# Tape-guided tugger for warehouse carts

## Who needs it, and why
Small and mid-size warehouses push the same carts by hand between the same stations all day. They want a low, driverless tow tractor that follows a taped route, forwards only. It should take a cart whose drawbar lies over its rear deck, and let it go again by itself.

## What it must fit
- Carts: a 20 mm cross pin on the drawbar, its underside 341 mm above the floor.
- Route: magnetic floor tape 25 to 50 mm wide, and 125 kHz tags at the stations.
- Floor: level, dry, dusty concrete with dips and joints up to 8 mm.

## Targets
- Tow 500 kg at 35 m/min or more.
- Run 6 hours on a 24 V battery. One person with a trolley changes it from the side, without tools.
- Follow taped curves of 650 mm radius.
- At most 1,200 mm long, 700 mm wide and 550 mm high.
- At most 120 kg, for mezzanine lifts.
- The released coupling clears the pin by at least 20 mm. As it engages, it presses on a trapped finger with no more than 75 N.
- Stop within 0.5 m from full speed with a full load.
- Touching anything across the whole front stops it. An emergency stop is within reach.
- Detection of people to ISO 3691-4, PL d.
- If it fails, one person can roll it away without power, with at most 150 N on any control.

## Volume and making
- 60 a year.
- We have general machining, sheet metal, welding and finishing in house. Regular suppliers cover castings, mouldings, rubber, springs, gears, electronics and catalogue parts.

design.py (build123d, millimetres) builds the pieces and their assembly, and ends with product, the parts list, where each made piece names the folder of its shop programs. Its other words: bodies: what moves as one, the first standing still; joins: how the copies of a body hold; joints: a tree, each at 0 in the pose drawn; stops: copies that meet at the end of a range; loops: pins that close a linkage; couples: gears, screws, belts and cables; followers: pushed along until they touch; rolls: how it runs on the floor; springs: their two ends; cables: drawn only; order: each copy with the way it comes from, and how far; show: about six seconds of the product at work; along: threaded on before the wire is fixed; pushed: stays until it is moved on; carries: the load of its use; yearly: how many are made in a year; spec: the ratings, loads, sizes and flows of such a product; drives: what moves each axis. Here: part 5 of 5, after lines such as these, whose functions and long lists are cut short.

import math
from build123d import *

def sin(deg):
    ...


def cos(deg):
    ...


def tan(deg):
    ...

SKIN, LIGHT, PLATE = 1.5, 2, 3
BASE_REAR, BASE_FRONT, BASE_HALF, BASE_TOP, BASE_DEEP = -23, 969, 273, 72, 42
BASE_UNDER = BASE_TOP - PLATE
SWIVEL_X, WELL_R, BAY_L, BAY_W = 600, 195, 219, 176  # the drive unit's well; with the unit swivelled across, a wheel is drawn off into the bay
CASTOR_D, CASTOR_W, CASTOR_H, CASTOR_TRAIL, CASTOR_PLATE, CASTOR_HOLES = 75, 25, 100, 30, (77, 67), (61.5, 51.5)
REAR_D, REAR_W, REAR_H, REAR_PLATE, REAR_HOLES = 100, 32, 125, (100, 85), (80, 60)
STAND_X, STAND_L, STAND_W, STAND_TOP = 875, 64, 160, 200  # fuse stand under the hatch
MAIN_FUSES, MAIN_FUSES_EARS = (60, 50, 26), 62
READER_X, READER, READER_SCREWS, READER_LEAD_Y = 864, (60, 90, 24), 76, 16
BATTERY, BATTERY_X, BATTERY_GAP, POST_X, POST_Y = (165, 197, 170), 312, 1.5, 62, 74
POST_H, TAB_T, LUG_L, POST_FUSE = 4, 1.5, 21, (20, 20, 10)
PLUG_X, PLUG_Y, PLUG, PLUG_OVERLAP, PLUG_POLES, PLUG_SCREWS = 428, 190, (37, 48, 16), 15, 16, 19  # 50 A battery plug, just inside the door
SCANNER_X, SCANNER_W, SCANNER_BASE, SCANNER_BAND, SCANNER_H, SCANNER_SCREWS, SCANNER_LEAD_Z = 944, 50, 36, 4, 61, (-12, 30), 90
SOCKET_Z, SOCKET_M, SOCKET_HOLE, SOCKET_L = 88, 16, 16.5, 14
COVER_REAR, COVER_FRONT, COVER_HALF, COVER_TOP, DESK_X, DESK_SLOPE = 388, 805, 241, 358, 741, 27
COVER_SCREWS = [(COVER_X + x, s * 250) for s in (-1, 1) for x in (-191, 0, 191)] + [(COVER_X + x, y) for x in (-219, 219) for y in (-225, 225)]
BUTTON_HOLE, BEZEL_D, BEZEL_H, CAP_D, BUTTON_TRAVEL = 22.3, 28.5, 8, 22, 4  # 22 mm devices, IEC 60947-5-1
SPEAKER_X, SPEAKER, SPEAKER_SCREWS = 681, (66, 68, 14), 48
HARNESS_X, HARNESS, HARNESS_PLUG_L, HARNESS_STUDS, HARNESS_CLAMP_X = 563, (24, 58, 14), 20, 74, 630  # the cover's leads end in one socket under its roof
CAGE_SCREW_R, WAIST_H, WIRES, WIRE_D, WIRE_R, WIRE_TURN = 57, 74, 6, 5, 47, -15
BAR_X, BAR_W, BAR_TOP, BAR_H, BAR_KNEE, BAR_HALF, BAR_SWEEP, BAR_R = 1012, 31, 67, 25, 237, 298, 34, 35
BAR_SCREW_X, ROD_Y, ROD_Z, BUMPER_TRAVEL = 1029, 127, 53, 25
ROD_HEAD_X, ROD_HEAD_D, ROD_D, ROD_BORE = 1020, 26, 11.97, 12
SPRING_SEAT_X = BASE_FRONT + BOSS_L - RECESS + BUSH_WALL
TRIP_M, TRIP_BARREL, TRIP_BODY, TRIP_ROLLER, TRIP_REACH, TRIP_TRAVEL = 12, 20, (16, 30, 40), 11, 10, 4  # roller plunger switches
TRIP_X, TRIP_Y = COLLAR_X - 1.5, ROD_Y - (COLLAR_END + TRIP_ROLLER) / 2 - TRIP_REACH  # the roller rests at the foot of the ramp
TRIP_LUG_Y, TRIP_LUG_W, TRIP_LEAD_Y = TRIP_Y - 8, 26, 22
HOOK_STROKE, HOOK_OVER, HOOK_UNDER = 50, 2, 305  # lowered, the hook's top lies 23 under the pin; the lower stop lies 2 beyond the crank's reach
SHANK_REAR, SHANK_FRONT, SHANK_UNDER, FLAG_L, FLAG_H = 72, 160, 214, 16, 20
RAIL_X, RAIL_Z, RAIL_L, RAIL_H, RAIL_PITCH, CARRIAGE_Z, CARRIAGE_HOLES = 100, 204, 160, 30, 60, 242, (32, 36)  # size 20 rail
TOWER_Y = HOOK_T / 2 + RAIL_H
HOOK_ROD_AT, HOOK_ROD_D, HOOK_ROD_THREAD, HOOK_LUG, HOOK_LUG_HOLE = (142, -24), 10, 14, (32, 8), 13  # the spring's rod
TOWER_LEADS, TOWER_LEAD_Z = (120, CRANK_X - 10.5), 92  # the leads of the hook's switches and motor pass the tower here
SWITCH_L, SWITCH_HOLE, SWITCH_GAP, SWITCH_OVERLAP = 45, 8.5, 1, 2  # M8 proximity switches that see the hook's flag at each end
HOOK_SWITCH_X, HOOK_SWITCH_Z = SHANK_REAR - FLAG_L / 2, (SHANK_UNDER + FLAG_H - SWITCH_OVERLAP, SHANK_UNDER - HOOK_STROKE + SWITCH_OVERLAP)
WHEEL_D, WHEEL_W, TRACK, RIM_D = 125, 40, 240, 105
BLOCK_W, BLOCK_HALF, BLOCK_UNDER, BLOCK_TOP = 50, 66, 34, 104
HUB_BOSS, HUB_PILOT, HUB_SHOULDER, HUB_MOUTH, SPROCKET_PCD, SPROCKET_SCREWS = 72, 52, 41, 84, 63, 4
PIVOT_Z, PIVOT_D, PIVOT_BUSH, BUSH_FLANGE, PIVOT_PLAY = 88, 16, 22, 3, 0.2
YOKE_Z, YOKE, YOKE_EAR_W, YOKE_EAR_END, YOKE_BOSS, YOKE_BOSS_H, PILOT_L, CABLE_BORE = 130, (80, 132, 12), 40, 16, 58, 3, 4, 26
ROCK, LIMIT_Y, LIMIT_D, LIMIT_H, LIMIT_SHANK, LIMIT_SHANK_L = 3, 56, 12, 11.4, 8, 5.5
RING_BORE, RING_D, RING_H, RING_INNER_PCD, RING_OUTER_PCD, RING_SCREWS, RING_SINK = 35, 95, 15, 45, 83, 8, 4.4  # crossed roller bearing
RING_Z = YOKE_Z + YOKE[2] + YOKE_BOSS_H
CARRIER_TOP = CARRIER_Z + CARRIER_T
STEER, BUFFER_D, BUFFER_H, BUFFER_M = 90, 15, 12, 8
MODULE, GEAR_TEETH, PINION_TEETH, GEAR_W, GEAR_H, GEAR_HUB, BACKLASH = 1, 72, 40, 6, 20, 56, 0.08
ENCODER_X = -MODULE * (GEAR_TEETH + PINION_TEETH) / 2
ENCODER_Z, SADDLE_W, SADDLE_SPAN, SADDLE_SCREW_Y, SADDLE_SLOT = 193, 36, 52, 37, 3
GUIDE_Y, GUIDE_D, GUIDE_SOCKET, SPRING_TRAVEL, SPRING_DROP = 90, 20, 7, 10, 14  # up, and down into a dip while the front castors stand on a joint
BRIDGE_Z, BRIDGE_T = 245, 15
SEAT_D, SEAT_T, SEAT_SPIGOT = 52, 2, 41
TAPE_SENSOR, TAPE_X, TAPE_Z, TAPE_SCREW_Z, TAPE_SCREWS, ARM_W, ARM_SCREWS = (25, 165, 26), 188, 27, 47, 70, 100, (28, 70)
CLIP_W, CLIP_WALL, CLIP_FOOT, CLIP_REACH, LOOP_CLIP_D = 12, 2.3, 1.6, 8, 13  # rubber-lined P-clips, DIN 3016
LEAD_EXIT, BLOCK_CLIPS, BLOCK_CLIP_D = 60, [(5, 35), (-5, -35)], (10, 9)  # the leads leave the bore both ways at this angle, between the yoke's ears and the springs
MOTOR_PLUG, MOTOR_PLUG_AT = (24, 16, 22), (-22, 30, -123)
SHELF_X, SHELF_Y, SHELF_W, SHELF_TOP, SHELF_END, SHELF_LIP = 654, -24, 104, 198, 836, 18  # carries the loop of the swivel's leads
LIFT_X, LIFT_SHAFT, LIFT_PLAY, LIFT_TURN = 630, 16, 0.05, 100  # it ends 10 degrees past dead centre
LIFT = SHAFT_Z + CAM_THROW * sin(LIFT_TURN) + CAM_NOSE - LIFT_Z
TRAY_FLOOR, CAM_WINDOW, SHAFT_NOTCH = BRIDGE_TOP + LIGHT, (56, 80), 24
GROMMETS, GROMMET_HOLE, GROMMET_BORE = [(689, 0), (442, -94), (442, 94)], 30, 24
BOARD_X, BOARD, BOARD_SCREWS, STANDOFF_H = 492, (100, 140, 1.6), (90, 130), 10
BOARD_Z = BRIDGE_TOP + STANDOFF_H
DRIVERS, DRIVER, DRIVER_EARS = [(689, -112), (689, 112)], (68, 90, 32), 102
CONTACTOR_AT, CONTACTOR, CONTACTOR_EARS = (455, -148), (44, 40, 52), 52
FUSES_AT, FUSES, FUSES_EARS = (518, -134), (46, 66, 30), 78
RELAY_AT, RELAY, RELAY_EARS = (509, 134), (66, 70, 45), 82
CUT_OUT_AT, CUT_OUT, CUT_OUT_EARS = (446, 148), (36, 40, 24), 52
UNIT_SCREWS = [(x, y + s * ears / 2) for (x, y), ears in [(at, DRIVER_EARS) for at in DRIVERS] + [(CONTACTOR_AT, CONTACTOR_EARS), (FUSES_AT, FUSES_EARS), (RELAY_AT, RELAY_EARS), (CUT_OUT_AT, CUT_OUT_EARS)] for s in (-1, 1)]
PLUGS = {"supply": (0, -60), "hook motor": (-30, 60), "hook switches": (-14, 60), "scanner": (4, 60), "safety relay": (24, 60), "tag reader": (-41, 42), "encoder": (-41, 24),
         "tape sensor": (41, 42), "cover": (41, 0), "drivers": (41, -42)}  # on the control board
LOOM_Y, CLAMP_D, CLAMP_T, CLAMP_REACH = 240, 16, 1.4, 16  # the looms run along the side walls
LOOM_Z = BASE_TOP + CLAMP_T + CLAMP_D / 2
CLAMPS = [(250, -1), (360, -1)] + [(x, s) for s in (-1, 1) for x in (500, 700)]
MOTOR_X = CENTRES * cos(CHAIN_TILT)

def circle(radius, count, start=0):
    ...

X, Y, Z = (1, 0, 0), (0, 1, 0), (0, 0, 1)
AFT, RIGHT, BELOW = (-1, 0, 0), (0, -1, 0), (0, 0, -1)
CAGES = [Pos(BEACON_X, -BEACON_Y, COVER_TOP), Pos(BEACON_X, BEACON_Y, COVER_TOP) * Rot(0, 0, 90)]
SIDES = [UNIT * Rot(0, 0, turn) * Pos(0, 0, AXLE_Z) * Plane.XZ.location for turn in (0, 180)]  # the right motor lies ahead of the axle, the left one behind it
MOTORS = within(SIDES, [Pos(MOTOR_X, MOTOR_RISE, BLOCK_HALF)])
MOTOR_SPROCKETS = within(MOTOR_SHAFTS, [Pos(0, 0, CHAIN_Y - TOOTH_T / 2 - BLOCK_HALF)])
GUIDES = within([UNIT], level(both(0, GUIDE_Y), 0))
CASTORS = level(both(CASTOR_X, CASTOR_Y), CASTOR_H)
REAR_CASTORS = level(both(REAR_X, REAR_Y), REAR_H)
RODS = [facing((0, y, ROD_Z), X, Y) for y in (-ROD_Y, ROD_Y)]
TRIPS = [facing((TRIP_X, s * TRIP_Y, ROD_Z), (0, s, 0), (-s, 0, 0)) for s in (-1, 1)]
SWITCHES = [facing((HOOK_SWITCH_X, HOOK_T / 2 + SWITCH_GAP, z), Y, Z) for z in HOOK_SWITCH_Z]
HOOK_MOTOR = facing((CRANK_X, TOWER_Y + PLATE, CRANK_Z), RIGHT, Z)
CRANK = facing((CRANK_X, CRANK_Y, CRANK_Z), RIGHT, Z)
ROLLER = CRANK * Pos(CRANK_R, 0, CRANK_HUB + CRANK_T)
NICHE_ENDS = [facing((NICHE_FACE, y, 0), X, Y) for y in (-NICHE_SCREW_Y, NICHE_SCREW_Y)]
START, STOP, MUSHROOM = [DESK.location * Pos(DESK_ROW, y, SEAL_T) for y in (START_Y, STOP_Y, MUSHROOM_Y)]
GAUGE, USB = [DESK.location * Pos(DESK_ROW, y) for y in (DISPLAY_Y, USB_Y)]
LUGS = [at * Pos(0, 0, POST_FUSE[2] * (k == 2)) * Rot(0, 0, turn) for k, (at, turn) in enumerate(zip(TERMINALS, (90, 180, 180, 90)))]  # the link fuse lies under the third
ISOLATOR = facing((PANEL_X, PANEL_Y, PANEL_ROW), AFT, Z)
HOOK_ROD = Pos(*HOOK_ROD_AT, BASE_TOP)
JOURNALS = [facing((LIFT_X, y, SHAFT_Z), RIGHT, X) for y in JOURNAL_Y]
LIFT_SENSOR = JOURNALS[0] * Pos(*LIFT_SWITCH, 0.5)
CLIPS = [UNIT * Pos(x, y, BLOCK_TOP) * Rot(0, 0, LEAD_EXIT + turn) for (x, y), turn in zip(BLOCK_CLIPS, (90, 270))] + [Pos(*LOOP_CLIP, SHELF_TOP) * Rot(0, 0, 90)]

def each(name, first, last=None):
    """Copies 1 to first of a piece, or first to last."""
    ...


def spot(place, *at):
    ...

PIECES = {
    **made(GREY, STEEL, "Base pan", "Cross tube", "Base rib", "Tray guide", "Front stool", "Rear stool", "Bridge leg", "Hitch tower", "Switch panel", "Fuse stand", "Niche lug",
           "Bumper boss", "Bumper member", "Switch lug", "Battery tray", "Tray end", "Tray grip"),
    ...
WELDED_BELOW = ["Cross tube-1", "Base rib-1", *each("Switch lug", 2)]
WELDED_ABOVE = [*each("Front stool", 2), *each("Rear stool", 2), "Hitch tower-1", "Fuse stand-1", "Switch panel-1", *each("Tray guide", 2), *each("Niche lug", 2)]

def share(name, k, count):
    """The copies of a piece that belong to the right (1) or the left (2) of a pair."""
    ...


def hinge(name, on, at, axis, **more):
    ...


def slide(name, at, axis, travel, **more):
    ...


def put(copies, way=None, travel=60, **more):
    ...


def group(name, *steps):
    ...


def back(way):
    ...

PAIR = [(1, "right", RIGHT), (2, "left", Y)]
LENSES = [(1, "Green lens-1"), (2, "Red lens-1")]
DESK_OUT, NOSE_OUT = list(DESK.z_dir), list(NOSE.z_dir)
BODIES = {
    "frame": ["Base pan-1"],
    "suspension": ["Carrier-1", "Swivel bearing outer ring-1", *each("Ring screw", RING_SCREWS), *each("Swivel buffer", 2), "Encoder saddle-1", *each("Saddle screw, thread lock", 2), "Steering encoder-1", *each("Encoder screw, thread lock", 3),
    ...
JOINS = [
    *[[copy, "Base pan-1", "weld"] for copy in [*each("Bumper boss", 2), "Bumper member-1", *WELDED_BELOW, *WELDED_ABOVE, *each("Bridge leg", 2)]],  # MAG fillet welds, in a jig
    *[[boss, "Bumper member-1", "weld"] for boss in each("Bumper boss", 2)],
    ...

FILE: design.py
JOINTS = [
    slide("suspension", (SWIVEL_X, 0, BRIDGE_Z), Z, [-SPRING_DROP, SPRING_TRAVEL]),  # the wheels drop where the floor falls away
    hinge("swivel", "suspension", (SWIVEL_X, 0, RING_Z + RING_H / 2), Z, range=[-STEER, STEER]),
    hinge("encoder", "suspension", (SWIVEL_X + ENCODER_X, 0, ENCODER_Z), Z),
    hinge("rocker", "swivel", (SWIVEL_X, 0, PIVOT_Z), X, range=[-ROCK, ROCK], after={"suspension": SPRING_TRAVEL}),  # it rocks at any height; a bump under one wheel lifts the unit as it rocks it
    *[hinge(f"{side} wheel", "rocker", spot(SIDES[k - 1], 0, 0, TRACK / 2), Y) for k, side, _ in PAIR],
    *[hinge(f"{side} motor", "rocker", spot(MOTORS[k - 1]), Y) for k, side, _ in PAIR],
    *[hinge(f"{side} castor", "frame", spot(CASTORS[k - 1]), Z) for k, side, _ in PAIR],
    *[hinge(f"{side} castor wheel", f"{side} castor", spot(CASTORS[k - 1], -CASTOR_TRAIL, 0, CASTOR_D / 2 - CASTOR_H), Y) for k, side, _ in PAIR],
    *[hinge(f"{side} rear wheel", "frame", spot(REAR_CASTORS[k - 1], 0, 0, REAR_D / 2 - REAR_H), Y) for k, side, _ in PAIR],
    slide("hook", (RAIL_X, TOWER_Y, CARRIAGE_Z), Z, [-HOOK_STROKE - HOOK_OVER, 0]),
    hinge("hook crank", "frame", spot(CRANK), Y),
    hinge("cam roller", "hook crank", spot(ROLLER), Y),
    *[slide(f"{side} bumper rod", spot(RODS[k - 1], 0, 0, BASE_FRONT), AFT, [0, BUMPER_TRAVEL]) for k, side, _ in PAIR],
    *[slide(f"{side} bumper switch", spot(TRIPS[k - 1]), back(out), [0, TRIP_TRAVEL]) for k, side, out in PAIR],
    hinge("bumper", "right bumper rod", (BAR_SCREW_X, -ROD_Y, BAR_TOP - PLATE / 2), Z),
    *[slide(name, spot(at, 0, 0, BEZEL_H), back(DESK_OUT), [0, BUTTON_TRAVEL]) for name, at in [("start button", START), ("stop button", STOP), ("emergency stop", MUSHROOM)]],  # the mushroom latches down and is twisted free
    hinge("isolator", "frame", spot(ISOLATOR), AFT, range=[0, 90], holds_by=["Isolator-1", "Isolator key-1"]),
    hinge("lift lever", "frame", spot(JOURNALS[0]), Y, range=[0, LIFT_TURN]),
]


def wheel_steps(k, side, out):
    return group(f"{side} wheel", put(f"Wheel hub-{k}"), put(f"Drive tyre-{k}", out),
                 put([f"Wheel bearing {ring} ring-{2 * k - 1}" for ring in ("inner", "outer")], back(out)), put(f"Wheel spacer-{2 * k}", out),
                 put([f"Wheel bearing {ring} ring-{2 * k}" for ring in ("inner", "outer")], out),
                 put(f"Wheel sprocket-{k}", back(out)), put(share("Sprocket screw, thread lock", k, SPROCKET_SCREWS), back(out)),
                 put(f"Chain-{k}", in_place="opened"), put(f"Motor sprocket-{k}", (out[1], 0, 0), 20))


def side_steps(k, side, out):
    """Wheel, chain and sprocket go on as one; then the motor is drawn back until the chain is taut, and screwed tight."""
    radial = list((MOTOR_SPROCKETS[k - 1] * Pos(1, 0)).position - MOTOR_SPROCKETS[k - 1].position)
    return [put(f"Wheel spacer-{2 * k - 1}", out, 80), put(f"Chain band-{k}", out, 90), put([f"Drive gearmotor-{k}", f"Drive gearmotor shaft-{k}"], back(out), 200), put(share("Motor washer", k, 3), out),
            wheel_steps(k, side, out), put(f"@{side} wheel", out, 80), put(f"Axle lock nut-{k}", out), put(f"Sprocket set screw, thread lock-{k}", radial, 12),
            put(share("Motor screw, thread lock", k, 3), out), put(f"Chain guard-{k}", out), put(share("Guard screw, thread lock", k, 2), Z, 15)]


def cage_steps(k):
    return group(f"cage {k}", put(f"Cage foot-{k}"), put(share("Cage wire", k, WIRES), Z), put(f"Cage waist-{k}", Z, 80), put(f"Cage crown-{k}", Z))


ORDER = [
    put("Base pan-1"), put(each("Tray lock nut", 2) + each("Foot nut", 2) + each("Clamp nut", len(CLAMPS)), BELOW), put(each("Reader nut", 2), Z),
    put("Bumper member-1", BELOW), put(each("Bumper boss", 2), X), put(WELDED_BELOW, BELOW), put(WELDED_ABOVE, Z),
    *[step for k, side, _ in PAIR for step in (group(f"{side} leg", put(f"Bridge leg-{k}"), put(share("Leg nut", k, 3), BELOW, 200)), put(f"@{side} leg", Z))],
    put(each("Fuse nut", 2), BELOW, 15), put(each("Niche nut", 2), AFT, 15), put(each("Tray runner", 2), Z),
    *[put([f"Castor plate-{k}", f"Castor fork-{k}", f"Castor wheel-{k}"], BELOW, 100) for k in (1, 2)],
    *[put([f"Rear castor bracket-{k}", f"Rear wheel-{k}"], BELOW, 120) for k in (1, 2)],
    *[step for k, side, out in PAIR for step in (group(f"{side} lug", put(f"Shell lug {side}-1"), put(share("Lug nut", k, 2), back(out), 20)), put(f"@{side} lug", Z))],
    put(each("Lug washer", 4), Z), put(each("Lug screw", 4) + each("Castor screw", 12), Z, 30),
    *[put(f"Castor nut-{k}", path=[[0, 0, -11], [0, 24 * (-1) ** k, 0], [0, 0, 60]]) for k in range(1, 9)], *[put(nut, BELOW, 12) for nut in each("Castor nut", 9, 16)],

    group("drive unit",
          put("Carrier-1"), put(each("Guide rod", 2), Z), put(each("Guide rod screw, thread lock", 2), BELOW), put(each("Swivel buffer", 2), BELOW),
          put(["Swivel bearing outer ring-1", "Swivel bearing inner ring-1"], BELOW), put(each("Ring screw", RING_SCREWS), BELOW),
          group("yoke", put("Yoke-1"), put(["Limit post-3", "Swivel post-1"], BELOW)), put("@yoke", BELOW), put(each("Yoke screw", RING_SCREWS), BELOW, 80),
          put(each("Rocker spring", 2), BELOW),
          group("axle block", put("Axle block-1"), put("Rocker bush-1", X), put("Rocker bush-2", AFT), put(each("Limit post", 2), Z),
                put(["Front lead clip-1", "Rear lead clip-1"], Z), put(each("Clip screw, thread lock", 2), Z)), put("@axle block", BELOW),
          put("Rocker pin-1", X, 100), put("Rocker circlip-1", AFT, 10),
          put("Wheel axle-1", Y, 300), *[step for k, _, out in PAIR for step in (put(f"Motor plate-{k}", out, 90), put(share("Plate screw, thread lock", k, 4), out))],
          *[step for pair in PAIR for step in side_steps(*pair)],
          group("tape sensor", put("Sensor arm-1"), put(each("Arm nut", 2), AFT, 15), put(each("Arm nut", 3, 4), BELOW), put("Sensor screen-1", Z), put(each("Screen screw, thread lock", 2), Z, 90),
                put("Tape sensor-1", X), put(each("Tape sensor screw", 2), X)), put("@tape sensor", BELOW), put(each("Arm screw, thread lock", 4), BELOW),
          put("Steering gear-1", Z), put(each("Gear screw", 4), Z), put("Bore bush-1", Z),
          group("encoder", put("Encoder saddle-1"), put(["Steering encoder-1", "Steering encoder shaft-1"], Z), put(each("Encoder screw, thread lock", 3), BELOW), put("Encoder pinion-1", BELOW),
                put("Pinion set screw-1", (-cos(180 / PINION_TEETH), -sin(180 / PINION_TEETH), 0), 30)),
          put("@encoder", Z), put(each("Saddle screw, thread lock", 2), Z), put(each("Spring seat", 2), Z, 160), put(each("Suspension spring", 2), Z, 160),
          group("bridge", put("Bridge plate-1"), put(each("Ball bush", 2), Z, 90), put(each("Ball bush screw, thread lock", 8), Z),
                group("lift switch", put("Lift bearing-1"), put("Lift switch-1", RIGHT), put("Lift switch nut-1", RIGHT)), put("@lift switch", Z), put("Lift bearing-2", Z), put(each("Lift bearing screw, thread lock", 4), Z),
                group("shelf", put("Loop shelf-1"), put("Shelf nut-1", BELOW), put("Shelf grommet-1", X, 20), put("Loop clip-1", Z), put("Clip screw, thread lock-3", Z)),
                put("@shelf", BELOW), put(each("Shelf screw, thread lock", 2), BELOW)), put("@bridge", Z, 140),
          put("Lift bar-1", Z), put(each("Guide rod screw, thread lock", 3, 4), Z)),
    put("@drive unit", Z, 300), put(each("Bridge screw", 6), Z),

    put(["Hook motor-1", "Hook motor shaft-1"], Y), put(each("Hook motor screw, thread lock", 4), RIGHT),
    group("crank", put("Hook crank-1"), put(["Cam follower stud-1", "Cam follower roller-1"], RIGHT), put("Cam follower nut-1", Y)), put("@crank", RIGHT), put("Crank set screw, thread lock-1", AFT, 12),
    put(each("Switch nut", 2), Y, 20), put(each("Hook limit switch", 2), Y), put(each("Switch nut", 3, 4), RIGHT),
    group("hook", put("Hook plate-1"), put("Hook ledge-1", Y), put("Hook lug-1", RIGHT), put(["Hook rail-1", "Hook carriage-1"], Y), put(each("Hook washer", 4), RIGHT), put(each("Hook screw, thread lock", 4), RIGHT)),
    put("@hook", RIGHT), put(each("Rail screw, thread lock", 3), Y, 30), put(each("Base grommet", 3, 4), Y, 20),
    put(["Hook stop-1", "Hook spring-1"], RIGHT), put("Hook rod-1", Z, 170), put("Hook rod screw, thread lock-1", BELOW), put("Hook buffer-1", Z, 20), put("Buffer washer-1", Z), put("Hook rod screw, thread lock-2", Z),

    put(each("Bumper bush", 2), X), put(each("Bumper bush", 3, 4), AFT, 20),
    put(each("Bumper spring", 2), X), *[step for k in (1, 2) for step in (group(f"rod {k}", put(f"Bumper rod-{k}"), put(f"Bumper buffer-{k}", AFT, 110)), put(f"@rod {k}", X, 110))],
    put(each("Bumper collar", 2), AFT, 20), put(each("Collar screw, thread lock", 2), AFT, 28), put(each("Bumper switch nut", 3, 4), BELOW, 40),
    *[step for k, _, out in PAIR for step in (group(f"switch {k}", put([f"Bumper switch-{k}", f"Bumper switch plunger-{k}"]), put(f"Bumper switch nut-{k}", out)),
                                              put(f"@switch {k}", path=[[0, -26 * out[1], 0], [0, 0, -50]]))], put(each("Base grommet", 2), Z, 20),
    group("bumper", put("Bumper bar-1"), put("Bumper skirt-1", BELOW)), put("@bumper", Z), put(each("Bumper screw, thread lock", 2), Z),

    put("Tag reader-1", BELOW), put(each("Reader screw", 2), BELOW),
    group("niche", put("Scanner niche-1"), put("Niche roof-1", Z), put("Lead grommet-4", X)), put("@niche", X), put(each("Niche screw, thread lock", 2), X), put("Charging socket-1", X), put("Charging socket nut-1", AFT, 18),
    put(["Laser scanner-1", "Laser scanner band-1"], X), put(each("Scanner screw", 2), BELOW),
    put("Isolator-1", X, 15), put("Isolator nut-1", AFT), put("Isolator key-1", AFT, turn={"at": spot(ISOLATOR), "axis": list(AFT), "angle": 90}),
    put("Main fuse-1", Z), put(each("Fuse screw", 2), Z),
    put(["Battery socket-1", "Battery plug-1"], Z), put(each("Battery socket screw", 2), Z), put(each("Battery socket nut", 2), BELOW),
    put(each("Loom clamp", len(CLAMPS)), Z), put(each("Clamp screw", len(CLAMPS)), Z),
    group("electronics", put("Electronics tray-1"), put(each("Tray nut", len(UNIT_SCREWS)) + each("Board standoff", 4), BELOW), put(each("Tray grommet", 3), Z),
          put(["Control board-1", *each("Motor driver", 2), "Contactor-1", "Fuse block-1", "Safety relay-1", "Battery cut-out-1"], Z), put(each("Board screw", 4) + each("Unit screw", len(UNIT_SCREWS)), Z, 80)),
    put("@electronics", Z, 100), put(each("Tray screw, thread lock", 4), Z),

    group("shell", put("Shell top-1"), put("Shell side right-1", RIGHT), put("Shell side left-1", Y), put(each("Shell foot", 2), AFT),
          put(each("Deck nut", len(COVER_SCREWS)), BELOW, 15), put(each("Hatch nut", 4), back(NOSE_OUT), 15), put(each("Door nut", 4), RIGHT, 15), put("Handle-1", X), put("Handle backing-1", AFT, 30), put(each("Handle screw", 2), AFT, 30),
          group("hitch base", put("Hitch base-1"), put(each("Hitch stud", 4), BELOW)), put("@hitch base", Z), put(each("Hitch washer", 4), BELOW), put(each("Hitch nut", 4), BELOW)),
    put("@shell", Z, 320), *[put(share(name, k, 2), out) for k, _, out in PAIR for name in ("Shell washer", "Shell screw, thread lock")], *[put(washer, path=[[0, 0, 10], [-15, 0, 0], [0, 0, 220]]) for washer in each("Foot washer", 2)], put(each("Foot screw, thread lock", 2), Z, 220),
    put("Lift cam-1", path=[[0, 0, 5], [70, 0, 0], [0, 0, 80]]),
    group("lever", put("Lift shaft-1"), put("Lift lever-1", Y), put("Lever knob-1", Y), put("Knob screw, thread lock-1", RIGHT, 30)), put("@lever", Y, 320), put("Cam screw, thread lock-1", X, 40), put("Lift circlip-1", RIGHT, 10),
    group("batteries", put("Battery tray-1"),  # strapped and wired on the bench
          *[step for k, side, out in PAIR for step in (group(f"{side} tray end", put(f"Tray end-{k}"), put(f"Tray grip-{k}", out), put(f"Strap nut-{k}", BELOW, 20)), put(f"@{side} tray end", Z))],
          put(each("Battery", 2), Z, 200), group("strap", put("Battery strap-1"), put("Battery pad-1", BELOW)), put("@strap", Z), put(each("Strap screw", 2), Z),
          put("Link fuse-1", Z), put([*each("Cable lug", 3), "Link fuse lug-1"], Z), put("Link fuse sleeve-1", Z), put("Link fuse washer-1", Z),
          put([*each("Terminal screw", 3), "Link fuse screw-1"], Z), put([*each("Terminal cap", 3), "Link fuse cap-1"], Z)),
    put("@batteries", Y, 520), put(each("Tray lock screw", 2), Z, 20), put("Battery door-1", Y), put(each("Door screw", 4), Y),
    group("cover", put("Cover flange-1"), put("Cover-1", Z), put(each("Cover stud", 2), BELOW), put(each("Beacon nut", 6), BELOW), put(each("Lead grommet", 3), Z),
          *[put([f"Beacon base-{k}", f"Beacon lamp-{k}", lens, f"Beacon cap-{k}"], Z) for k, lens in LENSES], put(each("Beacon screw", 6), Z, 120),
          cage_steps(1), cage_steps(2), put("@cage 1", Z, 130), put("@cage 2", Z, 130), *[put(screw, Z, 15) for screw in each("Cage screw", 8)], put(each("Cage nut", 8), BELOW),
          put("Speaker-1", Z), put(each("Speaker screw", 2), BELOW),
          put(each("Button seal", 3), DESK_OUT), put(["Start button bezel-1", "Start button-1"], DESK_OUT), put(["Stop button bezel-1", "Stop button-1"], DESK_OUT), put(["Emergency stop bezel-1", "Emergency stop head-1"], DESK_OUT),
          put(each("Button nut", 3), back(DESK_OUT)), put(["Start button contacts-1", "Stop button contacts-1", "Emergency stop contacts-1"], back(DESK_OUT)),
          put(["Battery display-1", "Battery display window-1"], DESK_OUT), put("Service socket-1", back(DESK_OUT)), put(each("Service socket screw", 2), DESK_OUT),
          put(["Cover socket-1", "Cover plug-1"], BELOW), put(each("Cover socket washer", 2), BELOW), put(each("Cover socket nut", 2), BELOW), put("Lead clamp-1", BELOW)),
    put("@cover", Z, 100), put(each("Cover screw, thread lock", len(COVER_SCREWS)), Z, 80), put("Hatch-1", NOSE_OUT), put(each("Hatch screw", 4), NOSE_OUT),
]

RED, COPPER_MINUS, POWER, SIGNAL = "red rubber", "black rubber", "orange rubber", "grey rubber"


def lead(d, finish, *way):
    """A cable from corner to corner, rounded to 3.4 diameters; a body's name, or another radius, holds for the corners after it."""
    body, radius, corners = "frame", 3.4 * d, []
    for item in way:
        if isinstance(item, str):
            body = item
        elif isinstance(item, int):
            radius = item
        else:
            corners.append((body, Vector(item), radius))
    runs = [(b - a).normalized() for (_, a, _), (_, b, _) in zip(corners, corners[1:])]
    through = [(*corners[0][:2], runs[0])]
    for (body, at, radius), before, after in zip(corners[1:], runs, runs[1:]):
        setback = radius * tan(before.get_angle(after) / 2)
        through += [(body, at - before * setback, before), (body, at + after * setback, after)]
    return {"d": d, "finish": finish, "through": [[body, [round(v, 2) for v in at], [round(v, 3) for v in run]] for body, at, run in through + [(*corners[-1][:2], runs[-1])]]}


def terminal(at, size, count, k, side, floor=TRAY_FLOOR):
    return at[0] + (k - (count + 1) / 2) * size[0] / (count + 1), at[1] + side * (size[1] - 11) / 2, floor + size[2] - 3.5


def plug(name, along=0):
    x, y = PLUGS[name]
    return (BOARD_X + x + along, y, BOARD_Z + BOARD[2]) if abs(y) > abs(x) + 10 else (BOARD_X + x, y + along, BOARD_Z + BOARD[2])


def up(at, z):
    return at, (*at[:2], z)


def down(at, z):
    return up(at, z)[::-1]


def through_tray(k, dx, dy, under, over):
    x, y = GROMMETS[k]
    return (x + dx, y + dy, under), (x + dx, y + dy, over)


def riser(s, x, dy, dz, dx_top, dy_top, under, over):
    """Out of a side loom at x, and up through the tray's grommet on that side."""
    return (x, s * LOOM_Y + dy, LOOM_Z + dz), (x, s * LOOM_Y + dy, under), *through_tray(1 if s < 0 else 2, dx_top, dy_top, under, over)

def nose(s, dy, dz):
    """From between the drive's well and the front castor into a side loom."""
    return (756 + s * dy, s * 140, LOOM_Z + dz), (748 + s * dy, s * LOOM_Y + dy, LOOM_Z + dz)


def beside(corners, offset):
    """The corners of a lead that keeps its place in a bundle; `offset` is that place on the first run."""
    p, places = [Vector(c) for c in corners], []
    runs = [(b - a).normalized() for a, b in zip(p, p[1:])]
    for at, before, after in zip(p[1:], runs, runs[1:] + runs[-1:]):
        offset -= before * (offset.dot(after) / (1 + before.dot(after)))
        places.append(at + offset)
        offset -= after * offset.dot(after)
    return places


def through_swivel(over, place, k, side, rise):
    """Down the tray's front grommet, through the loop clip at `place`, round the shelf and down the swivel's bush; then through the k-th clip on the axle block, so far off its middle."""
    middle = [(SWIVEL_X, 0, YOKE_Z), (SWIVEL_X, 0, LOOP_OVER), (LOOP_KNEE, LOOP_Y, LOOP_Z), (LOOP_END, LOOP_Y, LOOP_Z), (LOOP_END, 0, LOOP_Z), (*GROMMETS[0], LOOP_Z), (*GROMMETS[0], over)]
    bore, *loop, top = beside(middle, Vector(place).rotate(Axis.Z, LEAD_EXIT))
    r, reach = BLOCK_CLIP_D[k] / 2, BLOCK_CLIPS[0][0] * cos(LEAD_EXIT) + BLOCK_CLIPS[0][1] * sin(LEAD_EXIT)
    foot, out = [Vector(spot(CLIPS[k], side - r - CLIP_REACH, y, r + CLIP_WALL + rise)) for y in (reach - 4 - rise, -LOOP_R)]
    return top, LOOP_R, *loop[::-1], "suspension", bore, "rocker", foot, out


def to_motor(over, place, k, side, rise, y):
    """The front clip's leads go to the right motor's plug, and the rear clip's to the left one's."""
    s, (*way, out) = (1, -1)[k], through_swivel(over, place, k, side, rise)
    knee = out + Vector(s * cos(LEAD_EXIT), s * sin(LEAD_EXIT)) * ((y - s * out.Y) / sin(LEAD_EXIT))
    return *way, knee, (SWIVEL_X + s * (MOTOR_X + MOTOR_PLUG_AT[0] - MOTOR_PLUG[0] / 2), s * y, knee.Z)


def to_socket(k):
    """Under the cover's roof, through the clamp, to the k-th place from the right on its socket."""
    y = 7 * (k - 4.5)
    return (HARNESS_CLAMP_X + 20, y, UNDER_COVER), (HARNESS_X + HARNESS[0] / 2, y, UNDER_COVER)


def from_desk(at, across):
    """From the back of a button in the desk, up to the cover's roof."""
    start = spot(at, -18, across, -30)
    return start, spot(at, -18 - (UNDER_COVER - start[2]) / sin(DESK_SLOPE), across, -30)


def from_panel(at, x, dy, dz):
    """From the back of the isolator, past the rear castor into the right loom."""
    return at, (x, *at[1:]), (x + 20, dy - LOOM_Y, LOOM_Z + dz)


def from_tower(x, to, dy, dz):
    """Through a grommet in the tower, and across the base into the right loom."""
    return (x, -TOWER_LEAD_Y, TOWER_LEAD_Z), (to, dy - LOOM_Y, LOOM_Z + dz)


UNDER_COVER, PLUG_Z, PLUG_BACK = COVER_TOP - SKIN - HARNESS[2] / 2, BASE_TOP + PLUG[2] / 2, PLUG_Y + PLUG[1] - PLUG_OVERLAP
LOOP_R, LOOP_OVER, LOOP_KNEE, LOOP_END, LOOP_Y, LOOP_Z = 21, 226, 715, SHELF_END - 12, -56, SHELF_TOP + LOOP_CLIP_D / 2 + CLIP_WALL
PLUS_X, MINUS_X, LINK_X, EDGE_X, TOWER_LEAD_Y = PLUG_X + PLUG_POLES / 2, PLUG_X - PLUG_POLES / 2, BATTERY_X + 23, BATTERY_X + 77, 60
LUG_ENDS = [spot(at, LUG_L, 0, 3.2) for at in LUGS]
LUG_Z, DROP_Y = LUG_ENDS[0][2], PLUG_BACK + 18
MAIN_FEED, MAIN_WAY, CHARGE_WAY = [terminal((STAND_X, 0), MAIN_FUSES, 2, k, s, STAND_TOP) for k, s in [(1, 1), (1, -1), (2, -1)]]
STUD_IN, STUD_OUT = [spot(ISOLATOR, 0, y, -46) for y in (-12, 12)]
CHARGE_PLUS, CHARGE_MINUS, PILOT = [spot(NICHE_ENDS[0], x, SOCKET_Z + y, -SOCKET_L) for x, y in circle(4, 3, 90)]
MAIN_IN, MAIN_OUT, COIL = [terminal(CONTACTOR_AT, CONTACTOR, 2, k, s) for k, s in [(1, -1), (2, -1), (2, 1)]]
LOGIC_FEED, DRIVE_FEED, RIGHT_WAY, LEFT_WAY, MINUS_BAR, CHARGE_BAR, _, LOGIC_WAY = [terminal(FUSES_AT, FUSES, 4, k, s) for s in (-1, 1) for k in (1, 2, 3, 4)]
CUT_OUT_IN, CUT_OUT_BOARD, _, CUT_OUT_RELAY = [terminal(CUT_OUT_AT, CUT_OUT, 2, k, s) for s in (-1, 1) for k in (1, 2)]
SAFETY = [terminal(RELAY_AT, RELAY, 6, k, s) for s in (-1, 1) for k in range(1, 7)]
DRIVER_DC, DRIVER_STO, DRIVER_MOTOR, DRIVER_CAN, DRIVER_LINK = [[terminal(at, DRIVER, 6, k, s * side) for at, s in zip(DRIVERS, (-1, 1))] for k, side in [(1, 1), (3, 1), (4, -1), (1, -1), (6, -1)]]
SWITCH_TAILS = [spot(at, 0, 0, SWITCH_L) for at in SWITCHES]
TRIP_TAILS = [(spot(at, 0, 0, -TRIP_BARREL - TRIP_BODY[2]), *up((TRIP_X, s * TRIP_LEAD_Y, ROD_Z), 110), (826, s * TRIP_LEAD_Y, 110)) for at, s in zip(TRIPS, (-1, 1))]
LIFT_TAIL = spot(LIFT_SENSOR, 0, 0, SWITCH_L)
HOOK_TAGS = spot(HOOK_MOTOR, -100, 10.5, -16.5)
COVER_PLUG_X = HARNESS_X - HARNESS[0] / 2 - HARNESS_PLUG_L

# Rails
#   24 V battery: two 12 V 40 Ah blocks, in series through a flexible link with a 40 A post fuse, whose screw is insulated from it; 50 A plug; 6 mm2 to the fuse holder under the hatch; 5 A in steady running, 17 A at the peak
#   24 V main: 30 A fuse, isolator in the rear wall, contactor; 6 mm2
#   24 V drives: from the contactor, a 15 A fuse for each driver; 2 x 2.5 mm2
#   24 V logic: 4 mm2 from ahead of the contactor to a 5 A fuse, then the cut-out, which opens at 22 V; 2 x 0.75 mm2 to the control board and to the safety relay
#   5 V: the board's step-down converter, 1 A, for its processor and CAN transceiver
#   charge: 28.8 V 8 A from the front socket, 10 A fuse, on the battery's side of the isolator; 1.5 mm2; the charger's plug bridges two pilot poles, which lock the safety relay out
# Loads
#   right and left drive motor (5.2 A, 8 A peak), with Hall encoder: its own driver (10 A), one cable through the swivel
#   their brakes (0.3 A each): an output of the safety relay and nothing else, on while it is safe and the board's high-side RUN output asks for it; a lead each through the swivel
#   hook motor (0.6 A, 2.5 A stalled): the board's MOSFET, fed through the safety relay; its two limit switches: two board inputs
#   the hook is let up by half a turn of the crank; if its upper switch then stays off, it has missed the cart's pin and rests against it on its spring
#   the lift switch, on while the lever rests: an input of the safety relay; with the drive unit lifted the vehicle rolls and steers on its castors, and needs no power
#   steering encoder, tape sensor, tag reader, both drivers: the board's CAN plugs, which carry 24 V too
#   emergency stop (2 NC), each bumper switch (2 NC), the scanner's stop and fault outputs: inputs of the safety relay, with no processor between
#   a stop: the relay takes the drivers' torque off (STO), drops the contactor, whose mirror contact it reads back, closes the brakes and cuts the hook motor
#   start button: one contact is the relay's reset, the other a board input; the scanner's supply and its slow and stop signals pass on from the relay's terminals to the board
#   stop button, beacons, speaker, display, service socket: the board's cover plug; all the cover's leads pass one plug under its roof, with slack to lift it by 250 mm
# Stopping, with 500 kg of carts and 410 N of grip and drag: from 0.65 m/s in 0.31 m, and 0.07 m of delay. The scanner stops it 0.6 m ahead of the bumper.
# From 1.5 m ahead, and at stations, it creeps at 0.15 m/s: the bumper trips after 4 mm, and 6 mm of delay and 16 mm of braking bring it onto the buffers at rest.
CABLES = [
    lead(5, RED, LUG_ENDS[1], *[(LINK_X, *end[1:]) for end in LUG_ENDS[1:3]], LUG_ENDS[2]),  # link between the batteries
    *[lead(5, colour, *start, (x, DROP_Y, LUG_Z), (pole, DROP_Y, 125), (pole, DROP_Y, PLUG_Z), (pole, PLUG_BACK, PLUG_Z)) for colour, start, x, pole in [
        (RED, (LUG_ENDS[0], (LUG_ENDS[0][0], -140, LUG_Z), (EDGE_X, -105, LUG_Z)), EDGE_X, PLUS_X), (COPPER_MINUS, (LUG_ENDS[3],), LUG_ENDS[3][0], MINUS_X)]],  # batteries to their plug; they come out with the tray
    lead(5, RED, (PLUS_X, PLUG_Y - PLUG[1], PLUG_Z), *up((PLUS_X, 124, PLUG_Z), 118), (448, LOOM_Y - 2.7, 108), (465, LOOM_Y - 2.7, LOOM_Z - 2.7), *nose(1, -2.7, -2.7)[::-1],
         (798, 96, 100), (815, 80, 242), *down(MAIN_FEED, 242)),  # plus to the main fuse
    lead(5, COPPER_MINUS, (MINUS_X, PLUG_Y - PLUG[1], PLUG_Z), *up((MINUS_X, 124, PLUG_Z), 237), *through_tray(1, 4, 6.5, 237, 311), *down(MINUS_BAR, 311)),  # minus
    lead(5, RED, *from_panel(STUD_IN, 130, -2.7, -2.7), *nose(-1, -2.7, -2.7)[::-1], (813, -132, 80), (815, -80, 242), *down(MAIN_WAY, 242)),  # main fuse to the isolator
    lead(5, RED, *from_panel(STUD_OUT, 142, -2.7, 2.7), *riser(-1, 434, -2.7, 2.7, -4, -6.5, 236, 334), *down(MAIN_IN, 334)),  # isolator to the contactor
    lead(3, RED, CHARGE_PLUS, (905, *CHARGE_PLUS[1:]), (905, CHARGE_PLUS[1], 236), *down(CHARGE_WAY, 236)),
    lead(3, COPPER_MINUS, CHARGE_MINUS, (818, *CHARGE_MINUS[1:]), *nose(-1, 1.5, 2), *riser(-1, 470, 1.5, 2, 0, 0, 221, 327), *down(CHARGE_BAR, 327)),
    lead(3, SIGNAL, PILOT, (796, *PILOT[1:]), *nose(-1, 4.8, 2), *riser(-1, 478, 4.8, 2, 7.5, 0, 224, 321), *down(SAFETY[2], 321)),
    lead(5, RED, *up(MAIN_OUT, 333), *down(DRIVE_FEED, 333)),
    lead(4, RED, *up(MAIN_IN, 325), (480, -178, 325), *down(LOGIC_FEED, 325)),
    lead(7, POWER, *up(RIGHT_WAY, 334), *down(DRIVER_DC[0], 334)),
    lead(7, POWER, *up(LEFT_WAY, 327), (565, -120, 327), (565, 130, 327), *down(DRIVER_DC[1], 327)),
    lead(4, POWER, *up(LOGIC_WAY, 303), *down(CUT_OUT_IN, 303)),
    lead(4, POWER, *up(CUT_OUT_BOARD, 316), *down(plug("supply"), 316)),
    lead(4, POWER, *up(CUT_OUT_RELAY, 328), *down(SAFETY[1], 328)),
    lead(5, SIGNAL, *up(SAFETY[9], 335), *down(COIL, 335)),  # coil and mirror contact
    lead(3, SIGNAL, *up(SAFETY[3], 338), *down(DRIVER_STO[1], 338)),
    lead(4, SIGNAL, *up(SAFETY[11], 320), *down(plug("safety relay"), 320)),
    lead(4, SIGNAL, *up(SAFETY[4], 318), *down(plug("scanner"), 318)),
    lead(4, SIGNAL, *up(plug("drivers"), 305), *down(DRIVER_CAN[0], 305)),
    lead(4, SIGNAL, *up(DRIVER_LINK[0], 308), *down(DRIVER_LINK[1], 308)),  # CAN and STO
    *[lead(6, POWER, *up(DRIVER_MOTOR[k], 322), *to_motor(322, place, k, side, rise, 57)) for k, place, side, rise in [(0, (3.1, 0), 0.9, 1.7), (1, (-3.1, 0), 1.4, 0)]],  # motors
    *[lead(3, POWER, *up(SAFETY[5], z), (648, 136, z), (648, 64, z - 16), (712, 26, z - 16), *to_motor(z - 16, place, k, side, rise, y))
      for z, k, place, side, rise, y in [(318, 0, (1.6, 4.4), 2.4, -2.4, 63), (314, 1, (-1.6, 4.4), -2.9, 0, 51)]],  # brakes
    lead(4, SIGNAL, *up(plug("tape sensor"), 300), (650, 30, 300), *through_swivel(300, (0, -4.1), 0, -1.3, -2.6), (SWIVEL_X + 75, 46, 124), 14,
         *down((SWIVEL_X + TAPE_X - 15, 62, 42), 124), (SWIVEL_X + TAPE_X, 62, 42)),
    lead(3, SIGNAL, LIFT_TAIL, *up((LIFT_TAIL[0], LIFT_TAIL[1] - 11, LIFT_TAIL[2]), 294), (556, -40, 294), (550, 60, 324), (545, 150, 324), *down(SAFETY[10], 324)),
    lead(4, SIGNAL, "suspension", (SWIVEL_X + ENCODER_X - 18, 0, ENCODER_Z + 14), (490, 0, ENCODER_Z + 14), "frame", *through_tray(2, 4, -6.5, 215, 305), *down(plug("encoder"), 305)),
    lead(4, POWER, *up(HOOK_TAGS, TOWER_LEAD_Z), *from_tower(TOWER_LEADS[1], 215, 2.7, -2.7), *riser(-1, 424, 2.7, -2.7, -4, 6.5, 225, 310), *down(plug("hook motor"), 310)),
    *[lead(3, SIGNAL, tail, (HOOK_SWITCH_X, 68 - 5 * k, tail[2]), (x, 68 - 5 * k, TOWER_LEAD_Z), *from_tower(x, 196 - 6 * k, 4.8 - 3.3 * k, 2),
           *riser(-1, 416 - 6 * k, 4.8 - 3.3 * k, 2, -8.5, 4 * k - 2, 234 - 6 * k, 326 - 5 * k), *down(plug("hook switches", 2.5 - 5 * k), 326 - 5 * k))
      for k, (tail, x) in enumerate(zip(SWITCH_TAILS, (TOWER_LEADS[0] + 1.6, TOWER_LEADS[0] - 1.6)))],
    lead(5, SIGNAL, (SCANNER_X - SCANNER_W / 2, 0, SCANNER_LEAD_Z), (815, 0, SCANNER_LEAD_Z), (802, 116, LOOM_Z - 2.7), *nose(1, 2.7, -2.7), *riser(1, 461, 2.7, -2.7, -4, 6.5, 242, 322), *down(SAFETY[6], 322)),
    lead(4, SIGNAL, *up((READER_X, READER_LEAD_Y, BASE_UNDER + 8), 96), (828, 30, 96), (810, 120, LOOM_Z + 4), *nose(1, 2.7, 2.7), *riser(1, 469, 2.7, 2.7, -4, -6.5, 228, 296), *down(plug("tag reader"), 296)),
    lead(5, SIGNAL, *TRIP_TAILS[0], (820, -97, 152), *nose(-1, -2.7, 2.7), *riser(-1, 460, -2.7, 2.7, 4, -6.5, 241, 337), *down(SAFETY[7], 337)),
    lead(5, SIGNAL, *TRIP_TAILS[1], (796, 92, 161), *nose(1, -2.7, 2.7), *riser(1, 477, -2.7, 2.7, 7.5, 0, 221, 326), *down(SAFETY[0], 326)),
    *[lead(d, SIGNAL, *from_desk(at, across), *to_socket(k)) for d, at, across, k in [(4, START, 0, 2), (3, STOP, 0, 3), (5, MUSHROOM, -6, 4)]],
    *[lead(4, SIGNAL, spot(at, 0, 0, -deep), spot(at, 0, 0, -deep - 14), (715, y, 325), (685, y - 20, UNDER_COVER), *to_socket(k)) for at, deep, y, k in [(GAUGE, 18, 50, 6), (USB, 24 + SKIN, 76, 7)]],
    *[lead(3, SIGNAL, *up(spot(at, 0, 0, 5), UNDER_COVER), *to_socket(k)) for at, k in zip(CAGES, (1, 8))],
    lead(4, SIGNAL, *up((SPEAKER_X, 0, COVER_TOP + 6), UNDER_COVER), *to_socket(5)),
    lead(6, SIGNAL, (COVER_PLUG_X, -8, UNDER_COVER), (410, -8, UNDER_COVER), (410, -56, UNDER_COVER), (490, -56, UNDER_COVER), *down(plug("cover"), 325)),  # the cover's service loops
    lead(5, SIGNAL, (COVER_PLUG_X, 8, UNDER_COVER), (402, 8, UNDER_COVER), (402, 70, UNDER_COVER), *down(SAFETY[8], UNDER_COVER)),
]

TURN = 45 * TRACK / WHEEL_D  # the wheels turn so far against each other to swivel the unit by 45 degrees

product = {
    "name": "Warehouse automated guided vehicle (tape-guided tugger)",
    "yearly": 60,
    "pieces": PIECES,
    "bodies": BODIES,
    "joins": JOINS,
    "joints": JOINTS,
    "stops": [
        {"joint": "suspension", "at": -SPRING_DROP, "between": ["Lift bar-1", "Ball bush-1"]}, {"joint": "suspension", "at": SPRING_TRAVEL, "between": ["Spring seat-1", "Ball bush-1"]},
        {"joint": "swivel", "at": STEER, "between": ["Swivel post-1", "Swivel buffer-1"]}, {"joint": "swivel", "at": -STEER, "between": ["Swivel post-1", "Swivel buffer-2"]},
        {"joint": "rocker", "at": -ROCK, "between": ["Limit post-1", "Limit post-3"]}, {"joint": "rocker", "at": ROCK, "between": ["Limit post-2", "Swivel post-1"]},
        *[{"joint": f"{side} bumper rod", "at": at, "between": [f"{piece}-{k}", f"Bumper bush-{bush}"]} for k, side, _ in PAIR for at, piece, bush in [(0, "Bumper collar", k + 2), (BUMPER_TRAVEL, "Bumper buffer", k)]],
        {"joint": "hook", "at": 0, "between": ["Hook lug-1", "Hook buffer-1"]}, {"joint": "hook", "at": -HOOK_STROKE - HOOK_OVER, "between": ["Hook lug-1", "Hook stop-1"]},
        *[{"joint": "lift lever", "at": at, "between": ["Lift cam-1", "Bridge plate-1"]} for at in (0, LIFT_TURN)],
    ],
    "loops": [{"type": "slot", "between": ["bumper", "left bumper rod"], "at": [BAR_SCREW_X, ROD_Y, BAR_TOP - PLATE / 2], "axis": list(Z), "along": list(Y)}],
    "couples": [
        *[{"follows": f"{side} motor", "drive": f"{side} wheel", "between": [f"Motor sprocket-{k}", f"Wheel sprocket-{k}"], "belt": f"Chain-{k}"} for k, side, _ in PAIR],
        {"follows": "encoder", "drive": "swivel", "ratio": -GEAR_TEETH / PINION_TEETH, "between": ["Encoder pinion-1", "Steering gear-1"]},
    ],
    "followers": [
        *[{"joint": f"{side} bumper switch", "between": [f"Bumper switch plunger-{k}", f"Bumper collar-{k}"], "toward": -1} for k, side, _ in PAIR],
        {"joint": "hook", "between": ["Hook ledge-1", "Cam follower roller-1"], "toward": 1},
        {"joint": "suspension", "between": ["Lift bar-1", "Lift cam-1"], "pushed": True},
    ],
    "springs": [
        *[{"copy": f"Suspension spring-{k}", "from": ["suspension", spot(at, 0, 0, CARRIER_TOP + SEAT_T)], "to": ["frame", spot(at, 0, 0, BRIDGE_Z)]} for k, at in enumerate(GUIDES, 1)],
        *[{"copy": f"Rocker spring-{k}", "from": ["rocker", [SWIVEL_X, y, BLOCK_TOP]], "to": ["swivel", [SWIVEL_X, y, YOKE_Z]]} for k, y in enumerate((-LIMIT_Y, LIMIT_Y), 1)],
        *[{"copy": f"Bumper spring-{k}", "from": ["frame", spot(RODS[k - 1], 0, 0, SPRING_SEAT_X)], "to": [f"{side} bumper rod", spot(RODS[k - 1], 0, 0, ROD_HEAD_X)]} for k, side, _ in PAIR],
        {"copy": "Hook spring-1", "from": ["frame", spot(HOOK_ROD)], "to": ["hook", [*HOOK_ROD_AT, SHANK_UNDER]]},
    ],
    # 100 W at 3000 rpm is 0.32 N m; 30:1 at 80 % gives 7.6 N m at 100 rpm, which is 39 m/min, with 245 N of steady pull and 350 N at the peak.
    # 500 kg of carts roll with about 100 N. With 520 N on the drive wheels, they slip at 310 N on dusty concrete (0.6) and at 340 N on clean (0.65).
    "drives": [
        *[{"joint": f"{side} wheel", "by": [f"Drive gearmotor-{k}", f"Drive gearmotor shaft-{k}"], "rated": 7.6, "peak": 11, "speed": 600, "brake": True} for k, side, _ in PAIR],
        {"joint": "hook crank", "by": ["Hook motor-1", "Hook motor shaft-1"], "rated": 3.5, "peak": 7, "speed": 60},
    ],
    "rolls": {"along": list(X), "wheels": [[f"{side} {joint}", f"{piece}-{k}"] for k, side, _ in PAIR for joint, piece in [("wheel", "Drive tyre"), ("castor wheel", "Castor wheel"), ("rear wheel", "Rear wheel")]]},
    "carries": [{"on": ["Hook plate-1"], "newtons": 350, "way": list(AFT)}],  # the motors' peak pull
    "cables": CABLES,
    "order": ORDER,
    "show": [
        {"move": {"start button": BUTTON_TRAVEL}, "light": True, "seconds": 0.3},
        {"move": {"start button": 0, "roll": 500}, "seconds": 1.2},
        {"move": {"swivel": 45, "right wheel": TURN, "left wheel": -TURN}, "seconds": 0.7},
        {"move": {"swivel": 0, "right wheel": 0, "left wheel": 0}, "seconds": 0.7},
        {"move": {"hook crank": 180}, "seconds": 3},
        {"move": {"roll": 800}, "seconds": 0.8},
        {"move": {"right bumper rod": BUMPER_TRAVEL, "left bumper rod": BUMPER_TRAVEL}, "seconds": 0.3},
        {"move": {"right bumper rod": 0, "left bumper rod": 0}, "seconds": 0.3},
        {"move": {"lift lever": LIFT_TURN}, "seconds": 0.8},
    ],
    "spec": {"size": [BAR_X + BAR_W - BASE_REAR, 2 * BAR_HALF, None], "grams": 92000, "volts": 24, "watts": 130, "run_hours": 6,
             "work": [{"drive": "hook crank", "by": "motor", "out": "hook", "travel": HOOK_STROKE, "rated": 3500},
                      {"drive": "lift lever", "by": "arm", "out": "suspension", "travel": round(LIFT, 1)}]},
}
